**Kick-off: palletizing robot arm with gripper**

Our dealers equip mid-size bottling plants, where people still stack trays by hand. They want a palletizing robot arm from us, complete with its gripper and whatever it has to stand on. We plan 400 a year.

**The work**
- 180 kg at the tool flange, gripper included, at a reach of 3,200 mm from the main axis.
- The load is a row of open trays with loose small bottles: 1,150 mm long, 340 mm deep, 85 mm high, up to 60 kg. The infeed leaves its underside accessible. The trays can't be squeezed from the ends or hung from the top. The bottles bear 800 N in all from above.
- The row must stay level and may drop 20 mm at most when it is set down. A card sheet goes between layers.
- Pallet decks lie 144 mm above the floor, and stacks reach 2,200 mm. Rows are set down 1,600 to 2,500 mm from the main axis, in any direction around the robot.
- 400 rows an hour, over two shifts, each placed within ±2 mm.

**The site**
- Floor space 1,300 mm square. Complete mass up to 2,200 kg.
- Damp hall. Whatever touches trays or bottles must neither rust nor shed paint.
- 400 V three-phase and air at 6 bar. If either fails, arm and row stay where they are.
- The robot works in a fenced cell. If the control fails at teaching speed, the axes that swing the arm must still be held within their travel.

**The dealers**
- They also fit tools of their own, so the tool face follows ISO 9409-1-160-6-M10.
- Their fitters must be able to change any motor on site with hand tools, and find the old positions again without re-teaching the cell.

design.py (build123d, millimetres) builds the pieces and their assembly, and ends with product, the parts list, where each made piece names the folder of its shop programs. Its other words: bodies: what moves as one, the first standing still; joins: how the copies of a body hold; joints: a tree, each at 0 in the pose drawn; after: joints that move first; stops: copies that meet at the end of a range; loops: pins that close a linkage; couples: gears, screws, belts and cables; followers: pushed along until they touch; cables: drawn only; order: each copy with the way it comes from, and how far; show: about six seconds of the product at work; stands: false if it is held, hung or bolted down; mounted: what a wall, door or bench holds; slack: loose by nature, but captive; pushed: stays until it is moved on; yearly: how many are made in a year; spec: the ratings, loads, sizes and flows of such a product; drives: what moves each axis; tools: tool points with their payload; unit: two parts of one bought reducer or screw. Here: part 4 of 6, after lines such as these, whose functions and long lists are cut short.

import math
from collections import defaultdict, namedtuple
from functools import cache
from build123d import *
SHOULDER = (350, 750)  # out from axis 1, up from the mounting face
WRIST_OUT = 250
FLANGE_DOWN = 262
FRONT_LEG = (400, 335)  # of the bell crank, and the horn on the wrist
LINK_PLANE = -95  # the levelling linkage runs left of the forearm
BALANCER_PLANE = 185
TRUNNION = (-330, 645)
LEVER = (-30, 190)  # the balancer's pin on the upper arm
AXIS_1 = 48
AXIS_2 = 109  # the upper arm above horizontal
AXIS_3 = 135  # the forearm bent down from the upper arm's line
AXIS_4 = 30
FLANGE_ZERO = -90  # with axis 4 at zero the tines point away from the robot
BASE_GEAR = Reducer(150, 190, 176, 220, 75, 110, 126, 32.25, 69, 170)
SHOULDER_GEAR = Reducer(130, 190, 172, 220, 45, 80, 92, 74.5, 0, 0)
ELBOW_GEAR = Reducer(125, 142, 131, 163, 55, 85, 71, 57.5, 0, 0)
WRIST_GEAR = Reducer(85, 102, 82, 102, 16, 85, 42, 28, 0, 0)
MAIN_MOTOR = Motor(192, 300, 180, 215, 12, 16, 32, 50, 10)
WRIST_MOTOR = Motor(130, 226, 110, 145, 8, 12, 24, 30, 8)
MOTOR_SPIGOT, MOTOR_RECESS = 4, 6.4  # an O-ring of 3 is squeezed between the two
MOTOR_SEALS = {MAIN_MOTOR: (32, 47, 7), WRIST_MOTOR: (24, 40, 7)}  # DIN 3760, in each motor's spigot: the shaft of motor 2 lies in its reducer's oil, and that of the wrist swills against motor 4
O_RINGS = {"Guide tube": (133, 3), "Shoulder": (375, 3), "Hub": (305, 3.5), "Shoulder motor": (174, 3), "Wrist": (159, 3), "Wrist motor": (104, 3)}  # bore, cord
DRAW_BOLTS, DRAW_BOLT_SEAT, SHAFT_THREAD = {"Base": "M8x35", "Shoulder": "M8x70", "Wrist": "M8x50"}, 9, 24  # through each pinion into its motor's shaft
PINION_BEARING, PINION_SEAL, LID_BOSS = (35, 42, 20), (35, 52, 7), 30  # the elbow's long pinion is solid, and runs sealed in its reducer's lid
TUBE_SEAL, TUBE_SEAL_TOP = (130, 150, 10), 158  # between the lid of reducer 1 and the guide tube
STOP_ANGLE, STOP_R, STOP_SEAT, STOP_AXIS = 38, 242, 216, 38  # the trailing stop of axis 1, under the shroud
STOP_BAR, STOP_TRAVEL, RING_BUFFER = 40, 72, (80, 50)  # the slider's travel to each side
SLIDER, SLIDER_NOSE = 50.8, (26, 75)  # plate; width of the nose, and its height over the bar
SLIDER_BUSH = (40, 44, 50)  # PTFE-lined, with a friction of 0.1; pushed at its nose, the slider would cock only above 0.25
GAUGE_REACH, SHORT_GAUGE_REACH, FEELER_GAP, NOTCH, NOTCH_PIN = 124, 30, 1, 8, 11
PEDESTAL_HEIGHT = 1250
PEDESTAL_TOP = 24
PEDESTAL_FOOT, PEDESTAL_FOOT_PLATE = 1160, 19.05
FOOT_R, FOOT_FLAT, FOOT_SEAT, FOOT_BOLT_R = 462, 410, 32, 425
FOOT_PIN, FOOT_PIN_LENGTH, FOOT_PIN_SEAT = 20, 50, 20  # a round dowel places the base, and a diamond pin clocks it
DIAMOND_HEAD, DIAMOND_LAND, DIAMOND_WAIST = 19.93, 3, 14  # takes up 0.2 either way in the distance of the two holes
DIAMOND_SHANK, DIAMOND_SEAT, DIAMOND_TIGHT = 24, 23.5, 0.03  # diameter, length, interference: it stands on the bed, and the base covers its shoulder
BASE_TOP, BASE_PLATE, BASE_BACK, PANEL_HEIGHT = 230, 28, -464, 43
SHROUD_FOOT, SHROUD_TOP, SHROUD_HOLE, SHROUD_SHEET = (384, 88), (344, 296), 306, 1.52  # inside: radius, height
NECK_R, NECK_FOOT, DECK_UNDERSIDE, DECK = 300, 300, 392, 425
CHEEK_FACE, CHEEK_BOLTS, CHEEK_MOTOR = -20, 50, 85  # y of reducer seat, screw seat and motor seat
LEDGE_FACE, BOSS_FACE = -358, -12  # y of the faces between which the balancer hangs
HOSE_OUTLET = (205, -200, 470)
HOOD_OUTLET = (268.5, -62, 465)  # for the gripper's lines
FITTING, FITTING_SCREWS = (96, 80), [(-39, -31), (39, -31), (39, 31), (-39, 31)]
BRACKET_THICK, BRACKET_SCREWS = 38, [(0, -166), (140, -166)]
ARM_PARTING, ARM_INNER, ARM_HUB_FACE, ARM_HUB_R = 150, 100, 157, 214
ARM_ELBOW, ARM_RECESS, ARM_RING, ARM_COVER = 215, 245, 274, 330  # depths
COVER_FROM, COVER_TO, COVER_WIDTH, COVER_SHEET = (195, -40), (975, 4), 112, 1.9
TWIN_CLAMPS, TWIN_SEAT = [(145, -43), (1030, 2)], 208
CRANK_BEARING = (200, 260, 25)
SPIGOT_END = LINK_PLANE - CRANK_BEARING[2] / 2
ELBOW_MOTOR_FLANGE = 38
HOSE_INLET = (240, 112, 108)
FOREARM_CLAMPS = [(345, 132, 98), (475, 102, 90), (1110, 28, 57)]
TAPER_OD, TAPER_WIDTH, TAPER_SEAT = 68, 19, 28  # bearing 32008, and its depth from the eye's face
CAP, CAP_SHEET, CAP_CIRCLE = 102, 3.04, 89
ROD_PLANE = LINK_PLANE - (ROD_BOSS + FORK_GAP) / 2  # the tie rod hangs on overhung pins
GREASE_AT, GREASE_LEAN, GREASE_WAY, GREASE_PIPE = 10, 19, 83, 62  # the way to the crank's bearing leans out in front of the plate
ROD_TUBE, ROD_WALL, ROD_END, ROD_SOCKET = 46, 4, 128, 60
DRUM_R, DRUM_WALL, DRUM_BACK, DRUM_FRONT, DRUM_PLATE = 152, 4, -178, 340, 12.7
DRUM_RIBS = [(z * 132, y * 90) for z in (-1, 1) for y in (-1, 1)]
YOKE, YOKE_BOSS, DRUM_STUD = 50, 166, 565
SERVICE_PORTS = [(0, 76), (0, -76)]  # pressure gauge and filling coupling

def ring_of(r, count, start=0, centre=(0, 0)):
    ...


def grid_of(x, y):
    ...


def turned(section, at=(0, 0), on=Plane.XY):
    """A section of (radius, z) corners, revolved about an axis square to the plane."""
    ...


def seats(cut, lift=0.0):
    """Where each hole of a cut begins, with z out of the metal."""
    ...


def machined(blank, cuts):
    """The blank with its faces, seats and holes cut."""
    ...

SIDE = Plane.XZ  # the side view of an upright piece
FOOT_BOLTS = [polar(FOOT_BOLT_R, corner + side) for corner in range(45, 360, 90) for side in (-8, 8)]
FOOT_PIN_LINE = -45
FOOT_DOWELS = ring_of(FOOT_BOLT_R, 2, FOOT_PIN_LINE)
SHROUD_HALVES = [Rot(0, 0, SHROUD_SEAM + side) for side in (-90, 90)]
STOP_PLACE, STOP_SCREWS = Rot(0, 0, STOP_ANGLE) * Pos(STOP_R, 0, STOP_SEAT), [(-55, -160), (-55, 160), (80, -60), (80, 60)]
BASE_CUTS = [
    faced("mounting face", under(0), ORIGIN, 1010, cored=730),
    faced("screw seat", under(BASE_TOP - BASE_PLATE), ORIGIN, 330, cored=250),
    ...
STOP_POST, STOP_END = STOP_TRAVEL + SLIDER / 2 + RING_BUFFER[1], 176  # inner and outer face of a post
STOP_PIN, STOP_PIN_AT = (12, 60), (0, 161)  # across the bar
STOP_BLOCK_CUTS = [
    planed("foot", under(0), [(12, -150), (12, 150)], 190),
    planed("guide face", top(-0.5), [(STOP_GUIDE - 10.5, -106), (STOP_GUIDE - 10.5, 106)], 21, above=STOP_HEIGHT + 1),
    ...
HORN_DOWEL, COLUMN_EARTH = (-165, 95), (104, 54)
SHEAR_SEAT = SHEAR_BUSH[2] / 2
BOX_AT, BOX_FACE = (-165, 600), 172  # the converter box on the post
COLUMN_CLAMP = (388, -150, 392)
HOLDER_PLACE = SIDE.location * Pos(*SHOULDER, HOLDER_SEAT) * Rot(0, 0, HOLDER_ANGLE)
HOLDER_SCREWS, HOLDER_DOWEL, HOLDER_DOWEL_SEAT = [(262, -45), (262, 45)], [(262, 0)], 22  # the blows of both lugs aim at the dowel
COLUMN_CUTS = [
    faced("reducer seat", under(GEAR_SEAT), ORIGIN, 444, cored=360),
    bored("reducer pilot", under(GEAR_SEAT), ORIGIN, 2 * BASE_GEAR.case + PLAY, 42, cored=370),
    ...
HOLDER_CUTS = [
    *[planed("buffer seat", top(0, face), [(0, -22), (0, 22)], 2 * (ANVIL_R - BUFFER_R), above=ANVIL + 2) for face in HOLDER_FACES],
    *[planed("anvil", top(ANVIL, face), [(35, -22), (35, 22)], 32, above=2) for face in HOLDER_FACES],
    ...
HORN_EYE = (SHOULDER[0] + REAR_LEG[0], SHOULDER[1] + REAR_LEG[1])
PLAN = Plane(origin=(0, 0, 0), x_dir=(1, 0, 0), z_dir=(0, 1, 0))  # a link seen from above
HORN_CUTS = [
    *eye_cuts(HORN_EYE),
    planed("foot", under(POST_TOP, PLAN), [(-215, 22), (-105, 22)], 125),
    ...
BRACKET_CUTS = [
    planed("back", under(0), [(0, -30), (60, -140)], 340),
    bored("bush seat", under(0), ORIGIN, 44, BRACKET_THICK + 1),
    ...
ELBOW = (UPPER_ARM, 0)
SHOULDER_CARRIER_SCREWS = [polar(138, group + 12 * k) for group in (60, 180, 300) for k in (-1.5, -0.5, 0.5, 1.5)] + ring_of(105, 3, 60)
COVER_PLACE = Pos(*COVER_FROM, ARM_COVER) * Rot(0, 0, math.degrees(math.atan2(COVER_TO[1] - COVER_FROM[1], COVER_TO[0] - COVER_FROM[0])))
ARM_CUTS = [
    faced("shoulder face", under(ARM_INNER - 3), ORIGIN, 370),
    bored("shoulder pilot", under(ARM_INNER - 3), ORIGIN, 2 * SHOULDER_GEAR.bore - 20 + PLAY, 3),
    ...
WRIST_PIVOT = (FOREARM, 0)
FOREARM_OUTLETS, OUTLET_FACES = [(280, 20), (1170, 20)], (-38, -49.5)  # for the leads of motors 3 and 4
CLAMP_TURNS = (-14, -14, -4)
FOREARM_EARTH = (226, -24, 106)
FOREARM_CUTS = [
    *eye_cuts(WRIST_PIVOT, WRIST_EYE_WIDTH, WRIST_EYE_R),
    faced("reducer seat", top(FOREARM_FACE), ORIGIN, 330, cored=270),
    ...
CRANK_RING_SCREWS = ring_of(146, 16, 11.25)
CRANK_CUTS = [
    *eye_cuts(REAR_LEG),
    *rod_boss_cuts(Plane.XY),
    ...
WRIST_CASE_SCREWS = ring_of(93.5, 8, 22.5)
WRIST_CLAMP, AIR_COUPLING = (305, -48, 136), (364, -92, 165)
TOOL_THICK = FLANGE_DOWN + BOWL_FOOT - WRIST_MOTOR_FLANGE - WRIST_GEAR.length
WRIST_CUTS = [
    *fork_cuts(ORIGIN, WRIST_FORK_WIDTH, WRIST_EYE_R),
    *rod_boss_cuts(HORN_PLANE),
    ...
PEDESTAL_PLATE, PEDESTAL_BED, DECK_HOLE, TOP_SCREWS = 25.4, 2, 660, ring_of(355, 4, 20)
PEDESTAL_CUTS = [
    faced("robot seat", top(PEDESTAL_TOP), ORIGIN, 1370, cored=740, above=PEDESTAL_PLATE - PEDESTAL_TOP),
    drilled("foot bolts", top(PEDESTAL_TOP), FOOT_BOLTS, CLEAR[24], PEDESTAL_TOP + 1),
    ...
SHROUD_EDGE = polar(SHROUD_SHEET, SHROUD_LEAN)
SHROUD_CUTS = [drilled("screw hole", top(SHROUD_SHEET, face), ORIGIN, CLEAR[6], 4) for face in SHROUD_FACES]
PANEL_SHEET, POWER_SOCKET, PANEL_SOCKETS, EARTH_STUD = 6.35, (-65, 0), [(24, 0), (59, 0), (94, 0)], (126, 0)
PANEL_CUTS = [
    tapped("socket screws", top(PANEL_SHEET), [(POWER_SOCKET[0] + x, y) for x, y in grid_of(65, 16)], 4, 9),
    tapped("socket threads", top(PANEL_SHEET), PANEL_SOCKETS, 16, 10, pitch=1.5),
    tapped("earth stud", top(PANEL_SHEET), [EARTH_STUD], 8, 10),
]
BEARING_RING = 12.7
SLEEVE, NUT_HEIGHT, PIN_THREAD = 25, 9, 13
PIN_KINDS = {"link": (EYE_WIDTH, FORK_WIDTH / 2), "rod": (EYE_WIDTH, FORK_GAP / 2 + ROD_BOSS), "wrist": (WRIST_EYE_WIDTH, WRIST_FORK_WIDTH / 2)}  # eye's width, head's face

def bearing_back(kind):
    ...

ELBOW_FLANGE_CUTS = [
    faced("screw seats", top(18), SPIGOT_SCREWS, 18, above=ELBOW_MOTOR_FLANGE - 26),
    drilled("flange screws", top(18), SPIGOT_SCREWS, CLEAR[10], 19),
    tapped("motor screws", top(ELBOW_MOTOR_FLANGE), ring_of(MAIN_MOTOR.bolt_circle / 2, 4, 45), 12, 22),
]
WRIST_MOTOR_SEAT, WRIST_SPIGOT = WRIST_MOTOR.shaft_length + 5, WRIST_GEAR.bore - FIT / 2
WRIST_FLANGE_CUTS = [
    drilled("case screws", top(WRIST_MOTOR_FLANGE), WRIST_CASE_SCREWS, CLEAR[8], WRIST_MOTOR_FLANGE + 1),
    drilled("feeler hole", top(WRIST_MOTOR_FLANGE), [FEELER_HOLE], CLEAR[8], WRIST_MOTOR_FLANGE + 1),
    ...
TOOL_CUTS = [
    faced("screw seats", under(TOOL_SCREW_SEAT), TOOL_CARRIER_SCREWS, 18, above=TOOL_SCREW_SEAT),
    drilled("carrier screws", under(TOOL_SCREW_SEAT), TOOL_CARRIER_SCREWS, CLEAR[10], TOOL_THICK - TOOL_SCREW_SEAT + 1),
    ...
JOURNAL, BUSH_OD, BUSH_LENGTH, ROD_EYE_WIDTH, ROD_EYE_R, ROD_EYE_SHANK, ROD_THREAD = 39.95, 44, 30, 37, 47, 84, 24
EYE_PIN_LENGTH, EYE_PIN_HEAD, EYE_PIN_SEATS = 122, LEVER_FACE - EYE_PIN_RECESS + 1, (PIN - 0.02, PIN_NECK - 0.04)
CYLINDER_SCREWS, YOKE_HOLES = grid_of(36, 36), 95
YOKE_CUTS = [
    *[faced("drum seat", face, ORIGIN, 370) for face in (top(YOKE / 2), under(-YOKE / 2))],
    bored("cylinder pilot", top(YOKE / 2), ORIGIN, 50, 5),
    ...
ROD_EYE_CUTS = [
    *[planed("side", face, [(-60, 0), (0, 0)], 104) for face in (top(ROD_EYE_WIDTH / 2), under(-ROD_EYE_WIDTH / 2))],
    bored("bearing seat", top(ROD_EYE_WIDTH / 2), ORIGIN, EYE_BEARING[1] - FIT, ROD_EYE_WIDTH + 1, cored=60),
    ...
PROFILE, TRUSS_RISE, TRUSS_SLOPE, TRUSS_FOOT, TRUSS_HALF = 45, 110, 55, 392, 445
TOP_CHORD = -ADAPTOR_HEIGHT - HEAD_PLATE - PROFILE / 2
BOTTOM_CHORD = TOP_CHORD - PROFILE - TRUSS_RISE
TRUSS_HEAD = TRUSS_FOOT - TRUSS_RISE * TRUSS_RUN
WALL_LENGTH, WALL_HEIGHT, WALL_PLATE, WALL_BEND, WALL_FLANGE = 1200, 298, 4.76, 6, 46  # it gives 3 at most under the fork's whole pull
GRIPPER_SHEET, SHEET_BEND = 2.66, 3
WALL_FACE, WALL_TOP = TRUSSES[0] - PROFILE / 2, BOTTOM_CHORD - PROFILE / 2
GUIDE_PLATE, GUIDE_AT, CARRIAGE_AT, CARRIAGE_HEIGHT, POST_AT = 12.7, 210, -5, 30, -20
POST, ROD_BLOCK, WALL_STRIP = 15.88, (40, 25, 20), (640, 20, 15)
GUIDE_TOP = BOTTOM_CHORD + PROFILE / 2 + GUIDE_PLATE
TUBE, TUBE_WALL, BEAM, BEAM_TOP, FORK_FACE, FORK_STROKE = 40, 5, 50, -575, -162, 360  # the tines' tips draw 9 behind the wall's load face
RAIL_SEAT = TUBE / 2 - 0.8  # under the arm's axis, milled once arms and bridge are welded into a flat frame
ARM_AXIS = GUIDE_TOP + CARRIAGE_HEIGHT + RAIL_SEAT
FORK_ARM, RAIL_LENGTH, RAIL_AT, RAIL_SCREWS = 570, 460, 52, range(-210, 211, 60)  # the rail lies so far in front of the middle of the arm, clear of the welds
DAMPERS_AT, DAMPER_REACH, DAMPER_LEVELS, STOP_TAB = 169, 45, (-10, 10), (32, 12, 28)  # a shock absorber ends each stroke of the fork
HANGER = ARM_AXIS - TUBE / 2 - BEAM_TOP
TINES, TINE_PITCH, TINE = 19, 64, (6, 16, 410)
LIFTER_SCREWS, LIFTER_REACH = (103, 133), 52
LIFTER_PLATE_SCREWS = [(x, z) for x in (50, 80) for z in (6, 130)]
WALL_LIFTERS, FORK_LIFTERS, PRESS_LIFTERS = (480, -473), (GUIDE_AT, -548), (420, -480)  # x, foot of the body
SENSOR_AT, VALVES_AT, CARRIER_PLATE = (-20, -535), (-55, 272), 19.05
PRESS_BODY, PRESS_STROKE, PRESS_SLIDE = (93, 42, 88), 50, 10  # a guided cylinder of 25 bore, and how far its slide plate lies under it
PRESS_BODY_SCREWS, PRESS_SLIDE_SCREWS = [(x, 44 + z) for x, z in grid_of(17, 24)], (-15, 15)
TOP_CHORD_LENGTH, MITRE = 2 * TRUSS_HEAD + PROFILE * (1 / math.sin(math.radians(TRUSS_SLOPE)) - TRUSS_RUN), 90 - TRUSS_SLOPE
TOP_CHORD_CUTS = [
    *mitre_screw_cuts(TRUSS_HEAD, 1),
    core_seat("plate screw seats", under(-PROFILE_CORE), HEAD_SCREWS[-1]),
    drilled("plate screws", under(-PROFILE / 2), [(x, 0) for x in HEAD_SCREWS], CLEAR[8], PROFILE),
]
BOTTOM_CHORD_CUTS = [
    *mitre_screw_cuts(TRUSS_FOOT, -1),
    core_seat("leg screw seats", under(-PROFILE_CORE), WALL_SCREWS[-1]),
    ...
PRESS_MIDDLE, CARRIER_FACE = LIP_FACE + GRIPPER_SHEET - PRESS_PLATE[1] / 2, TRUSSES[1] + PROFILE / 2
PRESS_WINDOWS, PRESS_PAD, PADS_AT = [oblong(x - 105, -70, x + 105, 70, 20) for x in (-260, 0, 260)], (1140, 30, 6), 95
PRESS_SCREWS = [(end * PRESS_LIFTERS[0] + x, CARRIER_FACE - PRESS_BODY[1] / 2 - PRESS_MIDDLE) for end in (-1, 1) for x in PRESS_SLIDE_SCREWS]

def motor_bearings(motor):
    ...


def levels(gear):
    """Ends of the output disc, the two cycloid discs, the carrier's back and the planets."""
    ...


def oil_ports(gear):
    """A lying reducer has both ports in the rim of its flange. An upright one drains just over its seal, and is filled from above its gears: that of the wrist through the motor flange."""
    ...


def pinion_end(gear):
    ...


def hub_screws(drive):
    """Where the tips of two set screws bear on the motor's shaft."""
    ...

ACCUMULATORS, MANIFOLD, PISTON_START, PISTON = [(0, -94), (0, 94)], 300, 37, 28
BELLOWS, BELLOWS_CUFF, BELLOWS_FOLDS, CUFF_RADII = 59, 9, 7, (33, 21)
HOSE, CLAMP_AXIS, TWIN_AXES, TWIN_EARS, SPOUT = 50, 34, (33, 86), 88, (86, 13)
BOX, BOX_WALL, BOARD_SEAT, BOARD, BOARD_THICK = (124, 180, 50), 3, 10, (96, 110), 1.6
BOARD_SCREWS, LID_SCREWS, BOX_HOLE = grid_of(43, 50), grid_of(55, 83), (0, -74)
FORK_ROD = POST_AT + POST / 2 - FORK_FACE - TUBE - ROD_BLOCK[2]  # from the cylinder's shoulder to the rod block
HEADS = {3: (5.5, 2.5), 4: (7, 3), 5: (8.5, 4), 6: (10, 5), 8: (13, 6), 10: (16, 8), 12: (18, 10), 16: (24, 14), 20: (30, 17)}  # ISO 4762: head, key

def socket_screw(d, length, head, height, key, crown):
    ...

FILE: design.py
def cap_screw(d, length):
    return socket_screw(d, length, HEADS[d][0], d, HEADS[d][1], 0.1 * d)


def hexagon(d, flats, height, length=0):
    """A nut, or with a length a bolt."""
    with BuildPart() as piece:
        with BuildSketch():
            RegularPolygon(flats / 2, 6, major_radius=False)
        extrude(amount=height)
        add(turned([(0, 0), (flats, 0), (flats, height - 0.29 * flats), (flats / 2 - 0.2, height), (0, height)]), mode=Mode.INTERSECT)
        if length:
            add(turned([(0, -length), (d / 2 - 0.6, -length), (d / 2, 0.6 - length), (d / 2, 0), (0, 0)]))
        else:
            Hole(d / 2)
    return piece.part


def nylon_nut(d, flats, height, overall):
    with BuildPart() as nut:
        add([hexagon(d, flats, height), turned([(d / 2, height), (0.47 * flats, height), (0.4 * flats, overall), (d / 2, overall)])])
    return nut.part


def make_set_screw():
    with BuildPart() as screw:
        add(dowel(8, -10, 0))
        with BuildSketch():
            RegularPolygon(2, 6, major_radius=False)
        extrude(amount=-4.5, mode=Mode.SUBTRACT)
    return screw.part


def dowel(d, z0, z1):
    return machined(turned([(0, z0), (0.4 * d, z0), (d / 2, z0 + d / 10), (d / 2, z1 - d / 10), (0.4 * d, z1), (0, z1)]), [])


def make_diamond_pin():
    """A round shank, and a head that bears on two lands, on either side of X."""
    r, land, waist = (size / 2 for size in (DIAMOND_HEAD, DIAMOND_LAND, DIAMOND_WAIST))
    with BuildPart() as pin:
        add(dowel(DIAMOND_HEAD, DIAMOND_SEAT / 2, FOOT_PIN_LENGTH))
        with BuildSketch():
            Polygon((waist, 0), (land, r), (-land, r), (-waist, 0), (-land, -r), (land, -r))
        extrude(amount=FOOT_PIN_LENGTH, mode=Mode.INTERSECT)
        add(dowel(DIAMOND_SHANK, 0, DIAMOND_SEAT))
    return pin.part


# Where the links stand

FLOOR = Rot(0, 0, -AXIS_1)
ON_BASE = FLOOR * Pos(0, 0, PEDESTAL_HEIGHT)
ON_STOP = ON_BASE * STOP_PLACE
ON_BAR = ON_STOP * Pos(0, 0, STOP_AXIS)
ON_SLIDER = ON_BAR * Pos(0, STOP_TRAVEL) * SIDE.location
ON_COLUMN = ON_BASE * Rot(0, 0, AXIS_1)
IN_SIDE_VIEW = ON_COLUMN * SIDE.location
ON_ARM = IN_SIDE_VIEW * Pos(*SHOULDER) * Rot(0, 0, AXIS_2)
ON_FOREARM = ON_ARM * Pos(*ELBOW) * Rot(0, 0, -AXIS_3)
ON_WRIST = ON_FOREARM * Pos(*WRIST_PIVOT) * Rot(0, 0, AXIS_3 - AXIS_2)
ON_BOWL = ON_WRIST * PLAN.location * Pos(WRIST_OUT, 0)
ON_COUPLING = ON_WRIST * Pos(*AIR_COUPLING) * PLAN.location
ON_FLANGE = ON_BOWL * Pos(0, 0, -FLANGE_DOWN) * Rot(0, 0, FLANGE_ZERO + AXIS_4)
ON_HORN = IN_SIDE_VIEW * Pos(0, 0, LINK_PLANE)
ON_CRANK = ON_ARM * Pos(*ELBOW, LINK_PLANE) * Rot(0, 0, -AXIS_2)
ON_REAR_LINK = ON_HORN * Pos(*HORN_EYE) * Rot(0, 0, AXIS_2)
ON_TIE_ROD = ON_CRANK * Pos(*FRONT_LEG, ROD_PLANE - LINK_PLANE) * Rot(0, 0, AXIS_2 - AXIS_3)
BALANCER_LINE = Vector(*SHOULDER) + Vector(*LEVER).rotate(Axis.Z, AXIS_2) - Vector(*TRUNNION)
ON_TRUNNION = IN_SIDE_VIEW * Pos(*TRUNNION, BALANCER_PLANE) * Rot(0, 0, math.degrees(math.atan2(BALANCER_LINE.Y, BALANCER_LINE.X)))
ON_ROD_EYE = ON_TRUNNION * Pos(BALANCER_LINE.length, 0)
ON_DRUM = ON_TRUNNION * Rot(0, 90, 0)
ON_PANEL = ON_BASE * Pos(BASE_BACK, 0, PANEL_HEIGHT) * Rot(0, 0, -90) * SIDE.location
ON_BOX = ON_COLUMN * Pos(BOX_AT[0], BOX_FACE, BOX_AT[1]) * Rot(0, 0, 180) * SIDE.location
OVER = Rot(180, 0, 0)
EARTH_LUGS = {"base": ON_PANEL * Pos(*EARTH_STUD) * Rot(0, 180, 0), "column": ON_COLUMN * Pos(*COLUMN_EARTH, DECK) * Rot(0, 0, 180), "forearm": ON_FOREARM * Pos(*FOREARM_EARTH) * Rot(0, 0, 72)}
SECOND_LUG = EARTH_LUGS["column"] * Pos(0, 0, 2) * Rot(0, 0, -80)

# Each drive: reducer, motor, the bodies and places of case and carrier, and how far the motor stands from the output face
Drive = namedtuple("Drive", "gear motor fixed case turning carrier reach")
DRIVES = {
    "Base": Drive(BASE_GEAR, MAIN_MOTOR, "column", ON_COLUMN * Pos(0, 0, BASE_TOP), "base", ON_BASE * Pos(0, 0, BASE_TOP), BASE_GEAR.length + MAIN_MOTOR.shaft_length + 5),
    "Shoulder": Drive(SHOULDER_GEAR, MAIN_MOTOR, "column", IN_SIDE_VIEW * Pos(*SHOULDER, ARM_INNER) * OVER, "upper arm", ON_ARM * Pos(0, 0, ARM_INNER) * OVER, ARM_INNER + CHEEK_MOTOR),
    "Elbow": Drive(ELBOW_GEAR, MAIN_MOTOR, "forearm", ON_FOREARM * Pos(0, 0, ARM_ELBOW) * OVER, "upper arm", ON_ARM * Pos(*ELBOW, ARM_ELBOW) * OVER, ARM_ELBOW - SPIGOT_END + ELBOW_MOTOR_FLANGE),
    "Wrist": Drive(WRIST_GEAR, WRIST_MOTOR, "wrist", ON_BOWL * Pos(0, 0, TOOL_THICK - FLANGE_DOWN) * Rot(0, 0, 90), "flange", ON_FLANGE * Pos(0, 0, TOOL_THICK), WRIST_GEAR.length + WRIST_MOTOR_SEAT),
}
ON_MOTOR = {axis: drive.case * Pos(0, drive.gear.offset, drive.reach) for axis, drive in DRIVES.items()}


# Assembly: each step places its copies, names their body and says where they come from.
# Screws of the robot are class 10.9, except the stainless ones; every screw and stud in a tapped hole is set with medium thread locker.

places, bodies, joins = defaultdict(list), defaultdict(list), []


def point(frame, *at):
    return [round(v, 3) for v in (frame * Pos(*at or (0, 0))).position]


def heading(frame, way=(0, 0, 1)):
    return [round(v, 6) for v in (frame * Pos(*way)).position - frame.position]


def fit(name, body, *frames):
    """Adds copies of a piece to a body, and gives their names."""
    copies = [f"{name}-{len(places[name]) + k + 1}" for k in range(len(frames))]
    places[name] += frames
    bodies[body] += copies
    return copies


def put(name, body, *frames, way=(0, 0, 1), travel=60, join=None, then=None):
    """Steps for copies that come in along their own axis; join: the copy that holds them, and how; then: the way out from there."""
    steps = {}
    for copy, frame in zip(fit(name, body, *frames), frames):
        first = heading(frame, way)
        move = {"path": [[travel * v for v in first], then(frame)]} if then else {"from": first, "travel": travel}
        steps.setdefault((*first, *(then(frame) if then else ())), {"put": [], **move})["put"].append(copy)
        joins.extend([[copy, *join]] if join else [])
    return list(steps.values())


def together(copies, frame, way=(0, 0, 1), travel=200):
    return [{"put": copies, "from": heading(frame, way), "travel": travel}]


def aside(name, steps, frame, way=(0, 0, 1), travel=300):
    """A group that is built on the bench, then brought in."""
    return [{"group": name, "steps": steps}, *together([f"@{name}"], frame, way, travel)]


def spread(frame, spots, z=0):
    return [frame * Pos(*spot, z) for spot in spots]


def holes(frame, cuts, name, lift=0):
    return [frame * seat for cut in cuts if cut.name == name for seat in seats(cut, lift)]


def screws(size, body, frames, kind="Screw", further=2, then=None):
    return put(f"{kind} {size}", body, *frames, travel=int(size.split("x")[1]) + further, then=then)


def away_from(centre, far=500):
    return lambda frame: list(Vector(*list(frame.position - centre.position)[:2]).normalized() * far)


def past_the_tines(_):
    return heading(ON_FLANGE, (0, 700, 0))


BACK = (0, 0, -1)


def reducer_steps(axis, way):
    gear, _, fixed, case, turning, carrier, _ = DRIVES[axis]
    front, first, second, back, *_ = levels(gear)
    copies = [
        *fit(f"{axis} reducer case", fixed, case),
        *fit(f"{axis} reducer carrier", turning, carrier),
        *fit(f"{axis} cycloid disc", turning, carrier * Pos(0, 0, first), carrier * Pos(0, 0, second)),
        *fit(f"{axis} crankshaft", turning, *spread(carrier, ring_of(gear.crank_circle, 3))),
        *fit(f"{axis} main bearing", fixed, case * Pos(0, 0, front - round(0.12 * gear.length)), case * Pos(0, 0, back)),
        *fit(f"{axis} oil seal", fixed, case * Pos(0, 0, 5.5)),
        *(fit("Centre gear", turning, carrier) if gear.hollow else []),
    ]
    seals = put("Tube seal", fixed, case * Pos(0, 0, TUBE_SEAL_TOP) * OVER, way=BACK, join=(copies[0], "press")) if gear.hollow else []
    if gear is ELBOW_GEAR:
        seals += put("Pinion bearing", fixed, case * Pos(0, 0, gear.length), join=(copies[0], "press"))
        seals += put("Pinion seal", fixed, case * Pos(0, 0, gear.length + LID_BOSS) * OVER, way=BACK, join=(copies[0], "press"))
    return aside(f"{axis.lower()} reducer", [{"put": copies}, *seals, *put("Oil plug", fixed, *[case * port for port in oil_ports(gear)], travel=12)], case, way, 400)

def motor_steps(axis):
    motor, body, at = DRIVES[axis].motor, DRIVES[axis].fixed, ON_MOTOR[axis]
    size, screw = ("Main", "M12x35") if motor is MAIN_MOTOR else ("Wrist", "M8x30")
    copies = [copy for piece in ("housing", "stator", "brake", "resolver", "cover") for copy in fit(f"{size} motor {piece}", body, at)]
    rotor, end = f"{axis.lower()} rotor", pinion_end(DRIVES[axis].gear) - DRIVES[axis].reach
    copies += fit(f"{size} motor bearing", body, *[at * Pos(0, 0, z) for z in motor_bearings(motor)]) + fit(f"{size} motor rotor", rotor, at)
    copies += fit(f"{size} motor oil seal", body, at * Pos(0, 0, MOTOR_SEALS[motor][2] - MOTOR_SPIGOT) * OVER)  # its lip faces the reducer, and is packed with grease
    geared = [{"put": copies}, *put(f"{axis} pinion", rotor, at * Pos(0, 0, -DRIVES[axis].reach), way=BACK)]
    if axis in DRAW_BOLTS:
        geared += screws(DRAW_BOLTS[axis], rotor, [at * Pos(0, 0, end + DRAW_BOLT_SEAT) * OVER], further=12)
    else:
        geared += put("Set screw", rotor, *[DRIVES[axis].case * seat * Pos(0, 0, 10) for seat in hub_screws(DRIVES[axis])], travel=15)
    seal = put(f"{axis} motor O-ring", body, at * Pos(0, 0, -(MOTOR_SPIGOT + MOTOR_RECESS) / 2)) if f"{axis} motor" in O_RINGS else []
    return seal + aside(f"{axis.lower()} motor", geared, at, travel=20 - end) + screws(screw, body, spread(at, ring_of(motor.bolt_circle / 2, 4, 45), motor.flange))


def eye_steps(kind, at, eye, body, fork_body):
    """Two taper roller bearings back to back, each behind a lip seal."""
    width, steps = PIN_KINDS[kind][0], []
    for side in (at, at * OVER):
        seat = side * Pos(0, 0, width / 2 - TAPER_SEAT)
        rings = fit("Taper bearing outer ring", body, seat) + fit("Taper bearing inner ring", fork_body, seat)
        joins.append([rings[0], eye, "press"])
        steps += together(rings, side, travel=40) + put("Pivot seal", body, side * Pos(0, 0, width / 2) * OVER, way=BACK, travel=15, join=(eye, "press"))
    return steps


def pin_steps(kind, at, fork, body):
    return put(f"{kind.capitalize()} pin", body, at, travel=200, join=(fork, "press"))


def nut_steps(kind, at, body):
    end = at * Pos(0, 0, -bearing_back(kind) - SLEEVE)
    return put("Pivot sleeve", body, end, way=BACK, travel=45) + put("Lock nut", body, end * OVER, travel=20)


def cap_steps(kind, at, body):
    faces = [side * Pos(0, 0, PIN_KINDS[kind][1]) for side in (at, at * OVER)]
    return put("Pivot cap", body, *faces, travel=15) + screws("M5x10", body, [seat for face in faces for seat in spread(face, ring_of(CAP_CIRCLE / 2, 4), CAP_SHEET)], "Cap screw")


def clamp_steps(body, at, name="Hose clamp"):
    return put(name, body, at) + screws("M6x25", body, spread(at, ring_of(39, 2, 90), 14))


def fitting_steps(body, at, name="Hose fitting"):
    return put(name, body, at) + screws("M6x16", body, spread(at, FITTING_SCREWS, 6))


def earth_steps(body, screw, name="Earth lug"):
    return put(name, body, EARTH_LUGS[body], travel=15) + screws(screw, body, [EARTH_LUGS[body] * Pos(0, 0, 2)])


def shroud_steps(k, at):
    rim = at * Pos(0, 0, SHROUD_TOP[1] + SHROUD_EDGE[1])
    half = [{"put": fit("Shroud", "base", at)}, *put("Shroud rim", "base", rim, join=(f"Shroud-{k}", "weld"))]
    return aside(f"shroud {k}", half, at, (1, 0, 0), 450) + screws("M6x12", "base", holes(at, SHROUD_CUTS, "screw hole"), "Cover screw")


def pedestal_steps():
    shells = [FLOOR * Pos(0, 0, PEDESTAL_FOOT_PLATE) * Rot(0, 0, turn) for turn in (0, 180)]
    seat = ON_BASE * Pos(0, 0, -PEDESTAL_TOP)
    bed = seat * Pos(0, 0, -PEDESTAL_BED)
    round_pin, diamond_pin = ON_BASE * Pos(*FOOT_DOWELS[0], -FOOT_PIN_SEAT), seat * Pos(*FOOT_DOWELS[1])
    joins.extend([["Pedestal shell-1", "Pedestal shell-2", "weld"], ["Pedestal deck-1", "Pedestal shell-2", "weld"], ["Pedestal bed-1", "Pedestal deck-1", "glue"]])
    return [
        {"put": fit("Pedestal foot", "base", FLOOR)},
        *[step for shell in shells for step in put("Pedestal shell", "base", shell, join=("Pedestal foot-1", "weld"))],
        *put("Pedestal deck", "base", bed * Pos(0, 0, -PEDESTAL_PLATE), join=("Pedestal shell-1", "weld")),
        {"put": fit("Pedestal bed", "base", bed), "in_place": "poured"},
        *put("Pedestal top", "base", seat),
        *screws("M12x50", "base", holes(seat, PEDESTAL_CUTS, "top screws")),  # tightened once the bed has set
        *put("Foot dowel", "base", round_pin, join=("Pedestal top-1", "press")),
        *put("Diamond pin", "base", diamond_pin * Rot(0, 0, FOOT_PIN_LINE), join=("Pedestal top-1", "press")),  # its lands lie across the line to the dowel
    ]


def stop_steps():
    """Buffers and slider are laid between the posts, and the bar is pushed through them all."""
    buffers = [ON_BAR * Rot(0, 0, turn) * Pos(0, STOP_POST) * SIDE.location for turn in (0, 180)]
    slider = [{"put": fit("Trailing stop", "trailing stop", ON_SLIDER * Pos(0, 0, -SLIDER / 2))},
              *put("Slider bush", "trailing stop", ON_SLIDER * Pos(0, 0, -SLIDER_BUSH[2] / 2), join=("Trailing stop-1", "press"))]
    steps = [
        {"put": fit("Stop block", "base", ON_STOP)},
        *put("Notch pin", "base", *holes(ON_STOP, STOP_BLOCK_CUTS, "notch pin"), travel=15),
        *put("Ring buffer", "base", *buffers, way=(0, 1, 0), travel=100, join=("Stop bar-1", "press")),
        *aside("slider", slider, ON_SLIDER, (0, 1, 0), 100),
        *put("Stop bar", "base", ON_BAR, way=(0, 1, 0), travel=2 * STOP_END + 5),
        *put("Stop pin", "base", ON_BAR * Pos(*STOP_PIN_AT, -STOP_PIN[1] / 2), travel=80, join=("Stop block-1", "press")),
    ]
    return aside("stop", steps, ON_STOP, travel=60) + screws("M16x55", "base", holes(ON_STOP, STOP_BLOCK_CUTS, "screw seats"))


def base_steps():
    panel_face, tube = ON_PANEL * Pos(0, 0, PANEL_SHEET), ON_BASE * Pos(0, 0, BASE_TOP - 5)
    *sockets, air = spread(panel_face, PANEL_SOCKETS)
    panel = [
        {"put": fit("Connector plate", "base", ON_PANEL)},
        *earth_steps("base", "M8x20"),
        *put("Nut M8", "base", panel_face * Pos(*EARTH_STUD), travel=15),
        *put("Signal socket", "base", *sockets),
        *put("Air inlet", "base", air),
        *put("Power socket", "base", panel_face * Pos(*POWER_SOCKET)),
        *screws("M4x10", "base", holes(ON_PANEL, PANEL_CUTS, "socket screws", 4)),
    ]
    turntable = [
        {"put": fit("Column", "column", ON_COLUMN)},
        *put("Column bush", "column", ON_COLUMN * Pos(0, 0, DECK_UNDERSIDE), way=BACK, travel=30, join=("Column-1", "press")),
        *[step for lug in (EARTH_LUGS["column"], SECOND_LUG) for step in put("Earth lug", "column", lug, travel=15)],
        *screws("M8x16", "column", [SECOND_LUG * Pos(0, 0, 2)]),
        *reducer_steps("Base", BACK),
        *screws("M12x55", "column", holes(ON_COLUMN, COLUMN_CUTS, "base case screws", BASE_GEAR.flange_to - BASE_GEAR.flange_from)),
        *aside("guide tube", [{"put": fit("Guide tube", "base", tube)}, *put("Guide tube O-ring", "base", tube * Pos(0, 0, 12), travel=160)], tube, BACK, 170),
        *aside("base", [{"put": fit("Base", "base", ON_BASE)}, *stop_steps()], ON_BASE, BACK, 200),
        *screws("M16x55", "base", holes(ON_BASE, BASE_CUTS, "carrier screws")),
    ]
    return [
        *aside("turntable", turntable, ON_BASE, travel=60),
        *put("Foot washer", "base", *spread(ON_BASE, FOOT_BOLTS, FOOT_SEAT), travel=20, then=away_from(ON_BASE)),
        *put("Foot bolt", "base", *spread(ON_BASE, FOOT_BOLTS, FOOT_SEAT + 4), travel=94, then=away_from(ON_BASE)),
        *motor_steps("Base"),
        *aside("connector plate", panel, ON_PANEL, travel=60),
        *screws("M6x16", "base", spread(panel_face, grid_of(156, 26))),
        *[step for k, half in enumerate(SHROUD_HALVES, 1) for step in shroud_steps(k, ON_BASE * half)],
    ]


def column_steps():
    return [
        *put("Dowel", "column", *holes(ON_COLUMN, COLUMN_CUTS, "horn dowel", -14), travel=20, join=("Column-1", "press")),
        *put("Zeroing gauge", "column", *holes(ON_COLUMN, COLUMN_CUTS, "gauge thread"), travel=GAUGE_REACH + 5),
        *put("Notch pin", "column", *holes(ON_COLUMN, COLUMN_CUTS, "notch pin"), travel=15),
        *put("Horn", "column", ON_HORN, way=(0, 1, 0)),
        *screws("M16x55", "column", holes(ON_HORN, HORN_CUTS, "foot screw seats") + holes(ON_HORN, HORN_CUTS, "strut screw seats")),
        *put("Converter box", "column", ON_BOX),
        *screws("M5x12", "column", spread(ON_BOX, grid_of(48, 70), BOX_WALL)),
        *put("Box bush", "column", ON_BOX * Pos(*BOX_HOLE, BOX_WALL) * OVER, way=BACK, join=("Converter box-1", "press")),
        *put("Hood bush", "column", ON_COLUMN * Pos(*HOOD_OUTLET) * Rot(0, -90, 0), way=BACK, travel=25, join=("Column-1", "press")),
        *put("Converter board", "column", ON_BOX * Pos(0, 0, BOARD_SEAT)),
        *screws("M3x8", "column", spread(ON_BOX, BOARD_SCREWS, BOARD_SEAT + BOARD_THICK)),
        *put("Converter lid", "column", ON_BOX * Pos(0, 0, BOX[2])),
        *screws("M4x10", "column", spread(ON_BOX, LID_SCREWS, BOX[2] + BOX_WALL)),
        *fitting_steps("column", ON_COLUMN * Pos(*HOSE_OUTLET) * SIDE.location),
        *clamp_steps("column", ON_COLUMN * Pos(*COLUMN_CLAMP) * Rot(0, 0, 90)),
    ]


def holder_steps():
    """The holder slides in behind the hub of the upper arm."""
    at = ON_COLUMN * HOLDER_PLACE
    holder = [{"put": fit("Buffer holder", "column", at)}, *put("Buffer", "column", *holes(at, HOLDER_CUTS, "buffer thread"), travel=40)]
    return [
        *aside("buffer holder", holder, at, (1, 0, 0), 150),
        *put("Holder dowel", "column", *spread(at, HOLDER_DOWEL, -HOLDER_DOWEL_SEAT), travel=65, join=("Column-1", "press")),
        *screws("M20x60", "column", holes(at, HOLDER_CUTS, "screw seats"), "Holder screw"),
    ]


def shoulder_steps():
    drive = DRIVES["Shoulder"]
    clamps = [ON_ARM * Pos(*at, TWIN_SEAT) for at in TWIN_CLAMPS]
    arm = [
        {"put": fit("Upper arm", "upper arm", ON_ARM)},
        *put("Hub O-ring", "upper arm", ON_ARM * Pos(0, 0, ARM_INNER + 1.4), way=BACK),
        *reducer_steps("Shoulder", (0, 0, 1)),
        *screws("M16x120", "upper arm", spread(drive.carrier, SHOULDER_CARRIER_SCREWS, levels(SHOULDER_GEAR)[4])),
        *put("Shoulder O-ring", "column", drive.case * Pos(0, 0, 100)),
    ]
    return [
        *aside("upper arm", arm, ON_ARM),
        *screws("M12x90", "column", holes(ON_COLUMN, COLUMN_CUTS, "shoulder case screws")),
        *motor_steps("Shoulder"),
        *holder_steps(),
        *put("Zeroing gauge", "upper arm", *holes(ON_ARM, ARM_CUTS, "gauge thread"), travel=GAUGE_REACH + 5),
        *put("Short zeroing gauge", "upper arm", *holes(ON_ARM, ARM_CUTS, "short gauge thread")),
        *put("Twin clamp", "upper arm", *clamps, travel=140),
        *screws("M8x100", "upper arm", holes(ON_ARM, ARM_CUTS, "clamp screws", TWIN_EARS)),
        *put("Cable cover", "upper arm", ON_ARM * COVER_PLACE),
        *screws("M6x12", "upper arm", holes(ON_ARM, ARM_CUTS, "cover screws", COVER_SHEET), "Cover screw"),
    ]


def balancer_steps():
    front, back = ON_DRUM * Pos(0, 0, DRUM_FRONT), ON_DRUM * Pos(0, 0, DRUM_BACK) * OVER
    bracket, pin = IN_SIDE_VIEW * Pos(*TRUNNION, -LEDGE_FACE), ON_ARM * Pos(*LEVER, EYE_PIN_HEAD)
    (gauge, coupling), cuff = spread(ON_DRUM, SERVICE_PORTS, MANIFOLD + 36), front * Pos(0, 0, DRUM_PLATE)
    bellows = [
        {"put": fit("Bellows", "drum", cuff)},
        *put("Barrel band", "drum", cuff * Pos(0, 0, 1), way=BACK, travel=15, join=("Bellows-1", "clamp")),
        *put("Rod band", "drum", cuff * Pos(0, 0, BELLOWS - 7.5), travel=15, join=("Bellows-1", "clamp")),
    ]
    drum = [
        {"put": fit("Yoke", "drum", ON_DRUM)},
        *put("Trunnion pin", "drum", *holes(ON_DRUM, YOKE_CUTS, "trunnion seat"), join=("Yoke-1", "press")),
        *together(fit("Balancer barrel", "drum", ON_DRUM) + fit("Balancer rod", "piston rod", ON_ROD_EYE * Rot(0, 90, 0)), ON_DRUM),
        *screws("M12x65", "drum", spread(ON_DRUM * OVER, CYLINDER_SCREWS, YOKE / 2)),
        *put("Accumulator", "drum", *spread(ON_DRUM, ACCUMULATORS, MANIFOLD), way=BACK, travel=20),
        *put("Pressure gauge", "drum", gauge, travel=15),
        *put("Filling coupling", "drum", coupling, travel=15),
        *put("Front drum", "drum", ON_DRUM * Pos(0, 0, YOKE / 2), travel=450),
        *put("Front drum plate", "drum", front, travel=120),
        *put("Rear drum", "drum", ON_DRUM * OVER * Pos(0, 0, YOKE / 2)),
        *put("Rear drum plate", "drum", back),
        *put("Drum stud", "drum", *spread(ON_DRUM, DRUM_RIBS, (DRUM_FRONT + DRUM_BACK + DRUM_STUD) / 2), travel=DRUM_STUD),
        *put("Nut M8", "drum", *spread(front, DRUM_RIBS, DRUM_PLATE), *spread(back, DRUM_RIBS, DRUM_PLATE), travel=20),
        *aside("bellows", bellows, cuff, travel=100),
    ]
    rings = fit("Eye bearing outer ring", "piston rod", ON_ROD_EYE) + fit("Eye bearing inner ring", "upper arm", ON_ROD_EYE)
    eye = [{"put": fit("Rod eye", "piston rod", ON_ROD_EYE)}, *together(rings, ON_ROD_EYE, travel=50), *put("Grease nipple", "piston rod", *holes(ON_ROD_EYE, ROD_EYE_CUTS, "nipple thread"), travel=15)]
    joins.extend([[rings[0], "Rod eye-1", "press"], ["Bellows-1", "Balancer barrel-1", "press"]])  # the cuff is stretched over the neck
    holder = [
        {"put": fit("Bracket", "column", bracket)},
        *put("Bush", "column", bracket, way=BACK, join=("Bracket-1", "press")),
        *put("Shear bush", "column", *spread(bracket, BRACKET_SCREWS, -SHEAR_SEAT), way=BACK, join=("Bracket-1", "press")),
    ]
    return [
        *put("Bush", "column", IN_SIDE_VIEW * Pos(*TRUNNION, -BOSS_FACE - BUSH_LENGTH), join=("Column-1", "press")),
        {"group": "drum", "steps": drum},
        {"put": ["@drum"], "path": [heading(ON_TRUNNION, move) for move in ((0, 0, 34), (-50, 70, 0), (0, 0, 500))]},
        {"group": "rod eye", "steps": eye},
        {"put": ["@rod eye"], "path": [heading(ON_ROD_EYE, (190, 0, 0)), heading(ON_ROD_EYE, (0, 0, 200))]},  # the rod is turned into the eye, with the oil let down
        *put("Set screw", "piston rod", *holes(ON_ROD_EYE, ROD_EYE_CUTS, "set screw", -4), travel=18, then=lambda _: heading(ON_ROD_EYE, (-30, 260, 0))),
        *aside("bracket", holder, bracket, travel=60),
        *screws("M20x60", "column", holes(bracket, BRACKET_CUTS, "screw seats")),
        *put("Trunnion cap", "column", bracket * Pos(0, 0, BRACKET_THICK), join=("Bracket-1", "press")),
        *put("Eye pin", "upper arm", pin, travel=130),
        *screws("M10x150", "upper arm", [pin * Pos(0, 0, 1)]),
    ]


REAR_PIVOTS = [ON_REAR_LINK, ON_REAR_LINK * Pos(*ELBOW)]
ROD_PIVOTS = [ON_TIE_ROD, ON_TIE_ROD * Pos(*WRIST_PIVOT) * Rot(0, 0, 180)]


def elbow_steps():
    bearing = ON_CRANK * Pos(0, 0, -CRANK_BEARING[2] / 2)
    flange = ON_FOREARM * Pos(0, 0, SPIGOT_END) * OVER
    seals = fit("Crank bearing seal", "crank", bearing, bearing * Pos(0, 0, CRANK_BEARING[2]) * OVER)
    crank = [
        {"put": fit("Crank", "crank", ON_CRANK)},
        *together(fit("Crank bearing outer ring", "crank", bearing) + fit("Crank bearing inner ring", "forearm", bearing) + seals, bearing, BACK, 50),
        *put("Bearing ring", "crank", bearing * OVER),
        *screws("M8x30", "crank", spread(bearing * OVER, CRANK_RING_SCREWS, BEARING_RING)),
        *put("Grease pipe", "crank", *holes(ON_CRANK, CRANK_CUTS, "nipple thread"), travel=15),
        *put("Grease nipple", "crank", *holes(ON_CRANK, CRANK_CUTS, "nipple thread", GREASE_PIPE), travel=15),
        *eye_steps("link", REAR_PIVOTS[1], "Crank-1", "crank", "rear link"),
        *pin_steps("rod", ROD_PIVOTS[0], "Crank-1", "crank"),
    ]
    forearm = [
        {"put": fit("Forearm", "forearm", ON_FOREARM)},
        *reducer_steps("Elbow", BACK),
        *screws("M12x55", "forearm", holes(ON_FOREARM, FOREARM_CUTS, "case screws", ELBOW_GEAR.flange_to - ELBOW_GEAR.flange_from)),
        *put("Buffer", "forearm", *holes(ON_FOREARM, FOREARM_CUTS, "buffer thread"), travel=22),
        *aside("crank", crank, ON_CRANK, BACK, 100),
        *put("Elbow motor flange", "forearm", flange),
        *screws("M10x40", "forearm", holes(flange, ELBOW_FLANGE_CUTS, "screw seats")),
        *motor_steps("Elbow"),
        *eye_steps("wrist", ON_WRIST, "Forearm-1", "forearm", "wrist"),
        *[step for name, spot, z in zip(("Elbow", "Wrist"), FOREARM_OUTLETS, OUTLET_FACES) for step in put(f"{name} lead bush", "forearm", ON_FOREARM * Pos(*spot, z), way=BACK, travel=28, join=("Forearm-1", "press"))],
        *fitting_steps("forearm", ON_FOREARM * Pos(*HOSE_INLET), "Branch fitting"),
        *earth_steps("forearm", "M8x12", "Straight lug"),
        *[step for at, turn in zip(FOREARM_CLAMPS, CLAMP_TURNS) for step in clamp_steps("forearm", ON_FOREARM * Pos(*at) * Rot(0, 0, turn))],
    ]
    return [
        *aside("forearm", forearm, ON_FOREARM, BACK),
        *screws("M16x55", "upper arm", holes(ON_ARM, ARM_CUTS, "large elbow screws"), "Elbow screw"),
        *screws("M12x50", "upper arm", holes(ON_ARM, ARM_CUTS, "small elbow screws"), "Elbow screw"),
    ]


def wrist_steps():
    case = DRIVES["Wrist"].case
    flange = case * Pos(0, 0, WRIST_GEAR.length)
    drive = [
        {"put": fit("Wrist motor flange", "wrist", flange)},
        *put("Wrist O-ring", "wrist", flange * Pos(0, 0, -4.4), way=BACK),
        *reducer_steps("Wrist", BACK),
    ]
    tool_flange = [
        {"put": fit("Tool flange", "flange", ON_FLANGE)},
        *put("Tool dowel", "flange", *holes(ON_FLANGE, TOOL_CUTS, "dowel hole", -14), join=("Tool flange-1", "press")),
    ]
    wrist = [
        {"put": fit("Wrist frame", "wrist", ON_WRIST)},
        *pin_steps("rod", ROD_PIVOTS[1], "Wrist frame-1", "wrist"),
        *aside("wrist drive", drive, case, BACK),
        *screws("M8x100", "wrist", spread(case * OVER, WRIST_CASE_SCREWS, -WRIST_GEAR.flange_from)),
        *aside("tool flange", tool_flange, ON_FLANGE, BACK, 60),
        *screws("M10x25", "flange", holes(ON_FLANGE, TOOL_CUTS, "screw seats")),
        *put("Zeroing gauge", "wrist", *holes(ON_WRIST, WRIST_CUTS, "gauge thread"), travel=GAUGE_REACH + 5),
        *put("Oil plug", "wrist", *holes(flange, WRIST_FLANGE_CUTS, "oil filler"), travel=45),
        *clamp_steps("wrist", ON_WRIST * Pos(*WRIST_CLAMP), "End clamp"),
        *put("Hose band", "wrist", ON_WRIST * Pos(*WRIST_CLAMP) * Pos(22, 0, CLAMP_AXIS) * Rot(0, 90, 0), travel=15, join=("End clamp-1", "clamp")),
    ]
    return [
        *aside("wrist", wrist, ON_WRIST, (1, 0, 0)),
        *pin_steps("wrist", ON_WRIST, "Wrist frame-1", "wrist"),
        *nut_steps("wrist", ON_WRIST, "wrist"),
        *cap_steps("wrist", ON_WRIST, "wrist"),
        *motor_steps("Wrist"),
        *put("Air coupling", "air coupling", ON_COUPLING, way=(0, -1, 0)),
    ]


def linkage_steps():
    tie_rod = [{"put": fit("Tie rod tube", "tie rod", ON_TIE_ROD * Pos(ROD_END - ROD_SOCKET, 0) * Rot(0, 90, 0))}]
    for k, at in enumerate(ROD_PIVOTS, 1):
        tie_rod += put("Rod end", "tie rod", at, way=(-1, 0, 0), travel=80, join=("Tie rod tube-1", "glue")) + eye_steps("rod", at, f"Rod end-{k}", "tie rod", ("crank", "wrist")[k - 1])
    return [
        *eye_steps("link", REAR_PIVOTS[0], "Horn-1", "column", "rear link"),
        *put("Rear link", "rear link", ON_REAR_LINK, way=(0, 1, 0), travel=200),
        *[step for at in REAR_PIVOTS for step in pin_steps("link", at, "Rear link-1", "rear link") + nut_steps("link", at, "rear link") + cap_steps("link", at, "rear link")],
        *aside("tie rod", tie_rod, ON_TIE_ROD, BACK, 120),
        *nut_steps("rod", ROD_PIVOTS[0], "crank"),
        *nut_steps("rod", ROD_PIVOTS[1], "wrist"),
    ]


ENDS = (-1, 1)
ON_WALL = ON_FLANGE * Pos(0, WALL_FACE) * SIDE.location
ON_FORK_CYLINDER = ON_FLANGE * Pos(0, POST_AT + POST / 2, ARM_AXIS) * SIDE.location
CUP_PAIRS = [("Long", "flange", WALL_FACE - GRIPPER_SHEET, *WALL_LIFTERS), ("Short", "fork", FORK_FACE, *FORK_LIFTERS)]
CUP_LIFTERS = {f"cup {2 * pair + k}": (kind, body, ON_FLANGE * Pos(end * x, y, z)) for pair, (kind, body, y, x, z) in enumerate(CUP_PAIRS) for k, end in enumerate(ENDS, 1)}
PRESS_PLACES = [ON_FLANGE * Pos(end * PRESS_LIFTERS[0], CARRIER_FACE, PRESS_LIFTERS[1]) for end in ENDS]


def lifter_steps(kind, body, moving, at):
    return together(fit(f"{kind} lifter body", body, at) + fit(f"{kind} lifter slide", moving, at), at, (0, -1, 0), 60)


def lifter_screws(at, behind=0):
    """Seats on the lifter's front, or behind a plate of this thickness."""
    return [seat * (OVER * Pos(0, 0, behind) if behind else Pos(0, 0, 30)) for seat in spread(at * SIDE.location, [(0, z) for z in LIFTER_SCREWS])]

def cup_steps(k):
    kind, body, at = CUP_LIFTERS[cup := f"cup {k}"]
    stem = at * Pos(0, -LIFTER_REACH, -10)
    face = at * SIDE.location
    return [
        *([] if body == "fork" else put("Lifter plate", body, face * Pos(0, 0, -GRIPPER_SHEET)) + screws("M5x8", body, spread(face, LIFTER_PLATE_SCREWS), "Cover screw")),
        *lifter_steps(kind, body, cup, at),
        *(screws("M5x35", body, lifter_screws(at)) if body == "fork" else screws("M5x12", body, lifter_screws(at, WALL_PLATE + GRIPPER_SHEET), "Cover screw")),
        *put("Cup stem", cup, stem, way=BACK, travel=75),
        *put("Suction cup", cup, stem, way=BACK, travel=12, join=(f"Cup stem-{k}", "press")),  # stretched over a barbed nipple
    ]


def end_steps(name, body, bar, length, copy):
    """A cap or plug in each end of a bar."""
    return put(name, body, *[bar * Rot(0, 0, turn) * Pos(length / 2, 0) for turn in (0, 180)], way=(1, 0, 0), travel=20, join=(copy, "press"))


def truss_steps(k, y, facing):
    upper, lower = ON_FLANGE * Pos(0, y, TOP_CHORD), ON_FLANGE * Pos(0, y, BOTTOM_CHORD) * Rot(0, 0, facing)
    diagonals = [ON_FLANGE * Pos(0, y, (TOP_CHORD + BOTTOM_CHORD) / 2) * Rot(0, 0, turn) * Pos(-(TRUSS_FOOT + TRUSS_HEAD) / 2, 0) * Rot(0, -TRUSS_SLOPE, 0) for turn in (0, 180)]
    return [
        *put("Top chord", "flange", upper, way=BACK),
        *screws("M8x50", "flange", holes(upper, TOP_CHORD_CUTS, "plate screw seats")),
        *put("Diagonal", "flange", *diagonals, way=(-1, 0, 0)),
        *screws("M8x60", "flange", holes(upper, TOP_CHORD_CUTS, "screw seat")),
        *put("Bottom chord", "flange", lower, way=BACK),
        *screws("M8x60", "flange", holes(lower, BOTTOM_CHORD_CUTS, "screw seat")),
        *end_steps("Mitre cap", "flange", upper, TOP_CHORD_LENGTH, f"Top chord-{k}"),
        *end_steps("Profile cap", "flange", lower, 2 * TRUSS_HALF, f"Bottom chord-{k}"),
    ]


def fork_steps():
    """Arms and bridge are welded into a flat frame, whose rail seats are then milled; hangers, beam and tines follow."""
    arms = [ON_FLANGE * Pos(end * GUIDE_AT, FORK_FACE + FORK_ARM / 2, ARM_AXIS) * Rot(0, 0, 90) for end in ENDS]
    rails = [arm * Pos(RAIL_AT, 0, -RAIL_SEAT) * OVER for arm in arms]
    tines = [ON_FLANGE * Pos((k - TINES // 2) * TINE_PITCH, FORK_FACE + TINE[2] / 2, BEAM_TOP - BEAM - TINE[1] / 2) for k in range(TINES)]
    tabs = [ON_FLANGE * Pos(GUIDE_AT - (TUBE + STOP_TAB[0]) / 2, POST_AT + end * (DAMPER_REACH + STOP_TAB[1] / 2) + out, ARM_AXIS) for end, out in zip(ENDS, (0, FORK_STROKE))]
    frame = [{"put": fit("Fork bridge", "fork", ON_FLANGE * Pos(0, FORK_FACE + TUBE / 2, ARM_AXIS))}]
    for end, arm in zip(ENDS, arms):
        frame += put("Fork arm", "fork", arm, way=(0, -end, 0), join=("Fork bridge-1", "weld"))
    frame += put("Rod block", "fork", ON_FORK_CYLINDER * Pos(0, 0, FORK_ROD + ROD_BLOCK[2] / 2), way=BACK, join=("Fork bridge-1", "weld"))
    frame += put("Stop tab", "fork", *tabs, way=(-1, 0, 0), join=("Fork arm-2", "weld"))
    steps = [{"group": "fork frame", "steps": frame}, {"put": ["@fork frame"]}]
    for k, end in enumerate(ENDS, 1):
        steps += put("Fork hanger", "fork", ON_FLANGE * Pos(end * GUIDE_AT, FORK_FACE + TUBE / 2, BEAM_TOP + HANGER / 2) * Rot(0, -90, 0), way=(-1, 0, 0), join=(f"Fork arm-{k}", "weld"))
    steps += put("Fork beam", "fork", ON_FLANGE * Pos(0, FORK_FACE + BEAM / 2, BEAM_TOP - BEAM / 2), way=BACK, join=("Fork hanger-1", "weld"))
    joins.append(["Fork beam-1", "Fork hanger-2", "weld"])
    steps += put("Tine", "fork", *tines, way=BACK, join=("Fork beam-1", "weld"))
    for k, arm in enumerate(arms, 1):
        steps += end_steps("Tube plug", "fork", arm, FORK_ARM, f"Fork arm-{k}")
    for end, rail in zip(ENDS, rails):
        carriage = ON_FLANGE * Pos(end * GUIDE_AT, CARRIAGE_AT, ARM_AXIS - RAIL_SEAT) * Rot(0, 0, 90) * OVER
        steps += put("Rail", "fork", rail, travel=30) + screws("M5x16", "fork", spread(rail, [(x, 0) for x in RAIL_SCREWS], 9)) + put("Carriage", "flange", carriage, way=(1, 0, 0), travel=RAIL_LENGTH)
    return steps + cup_steps(3) + cup_steps(4)


def damper_steps():
    post = ON_FORK_CYLINDER * Pos(DAMPERS_AT, GUIDE_TOP - ARM_AXIS)
    dampers = [ON_FLANGE * Pos(DAMPERS_AT, POST_AT, ARM_AXIS + z) * Rot(-90 * end, 0, 0) for end, z in zip(ENDS, DAMPER_LEVELS)]
    steps = [
        {"put": fit("Damper post", "flange", post)},
        *put("Shock absorber", "flange", *[at * Pos(0, 0, DAMPER_REACH) for at in dampers]),
        *put("Damper nut", "flange", *[at * Pos(0, 0, POST / 2) for at in dampers]),
    ]
    return [{"group": "dampers", "steps": steps}, {"put": ["@dampers"], "path": [heading(ON_FLANGE, move) for move in ((0, 0, 5), (-70, 0, 0), (0, 700, 0))]}]


def press_steps():
    tray, steps = ON_FLANGE * Pos(0, PRESS_MIDDLE, PRESS_LIFTERS[1] - PRESS_SLIDE - GRIPPER_SHEET), []
    for at in PRESS_PLACES:
        steps += together(fit("Press cylinder", "flange", at) + fit("Press slide", "press plate", at), at, (0, -1, 0), 60)
        steps += screws("M6x30", "flange", [seat * OVER for seat in spread(at * SIDE.location, PRESS_BODY_SCREWS, -CARRIER_PLATE)])
    padded = [{"put": fit("Press plate", "press plate", tray)}, *put("Press pad", "press plate", *spread(tray, ring_of(PADS_AT, 2, 90), -PRESS_PAD[2] / 2), way=BACK, join=("Press plate-1", "glue"))]
    return [
        *steps,
        {"group": "press plate", "steps": padded},
        {"put": ["@press plate"], "path": [heading(tray, (0, 0, -30)), past_the_tines(tray)]},
        *screws("M8x12", "press plate", [at * OVER for at in spread(tray, PRESS_SCREWS)], "Cover screw"),
    ]
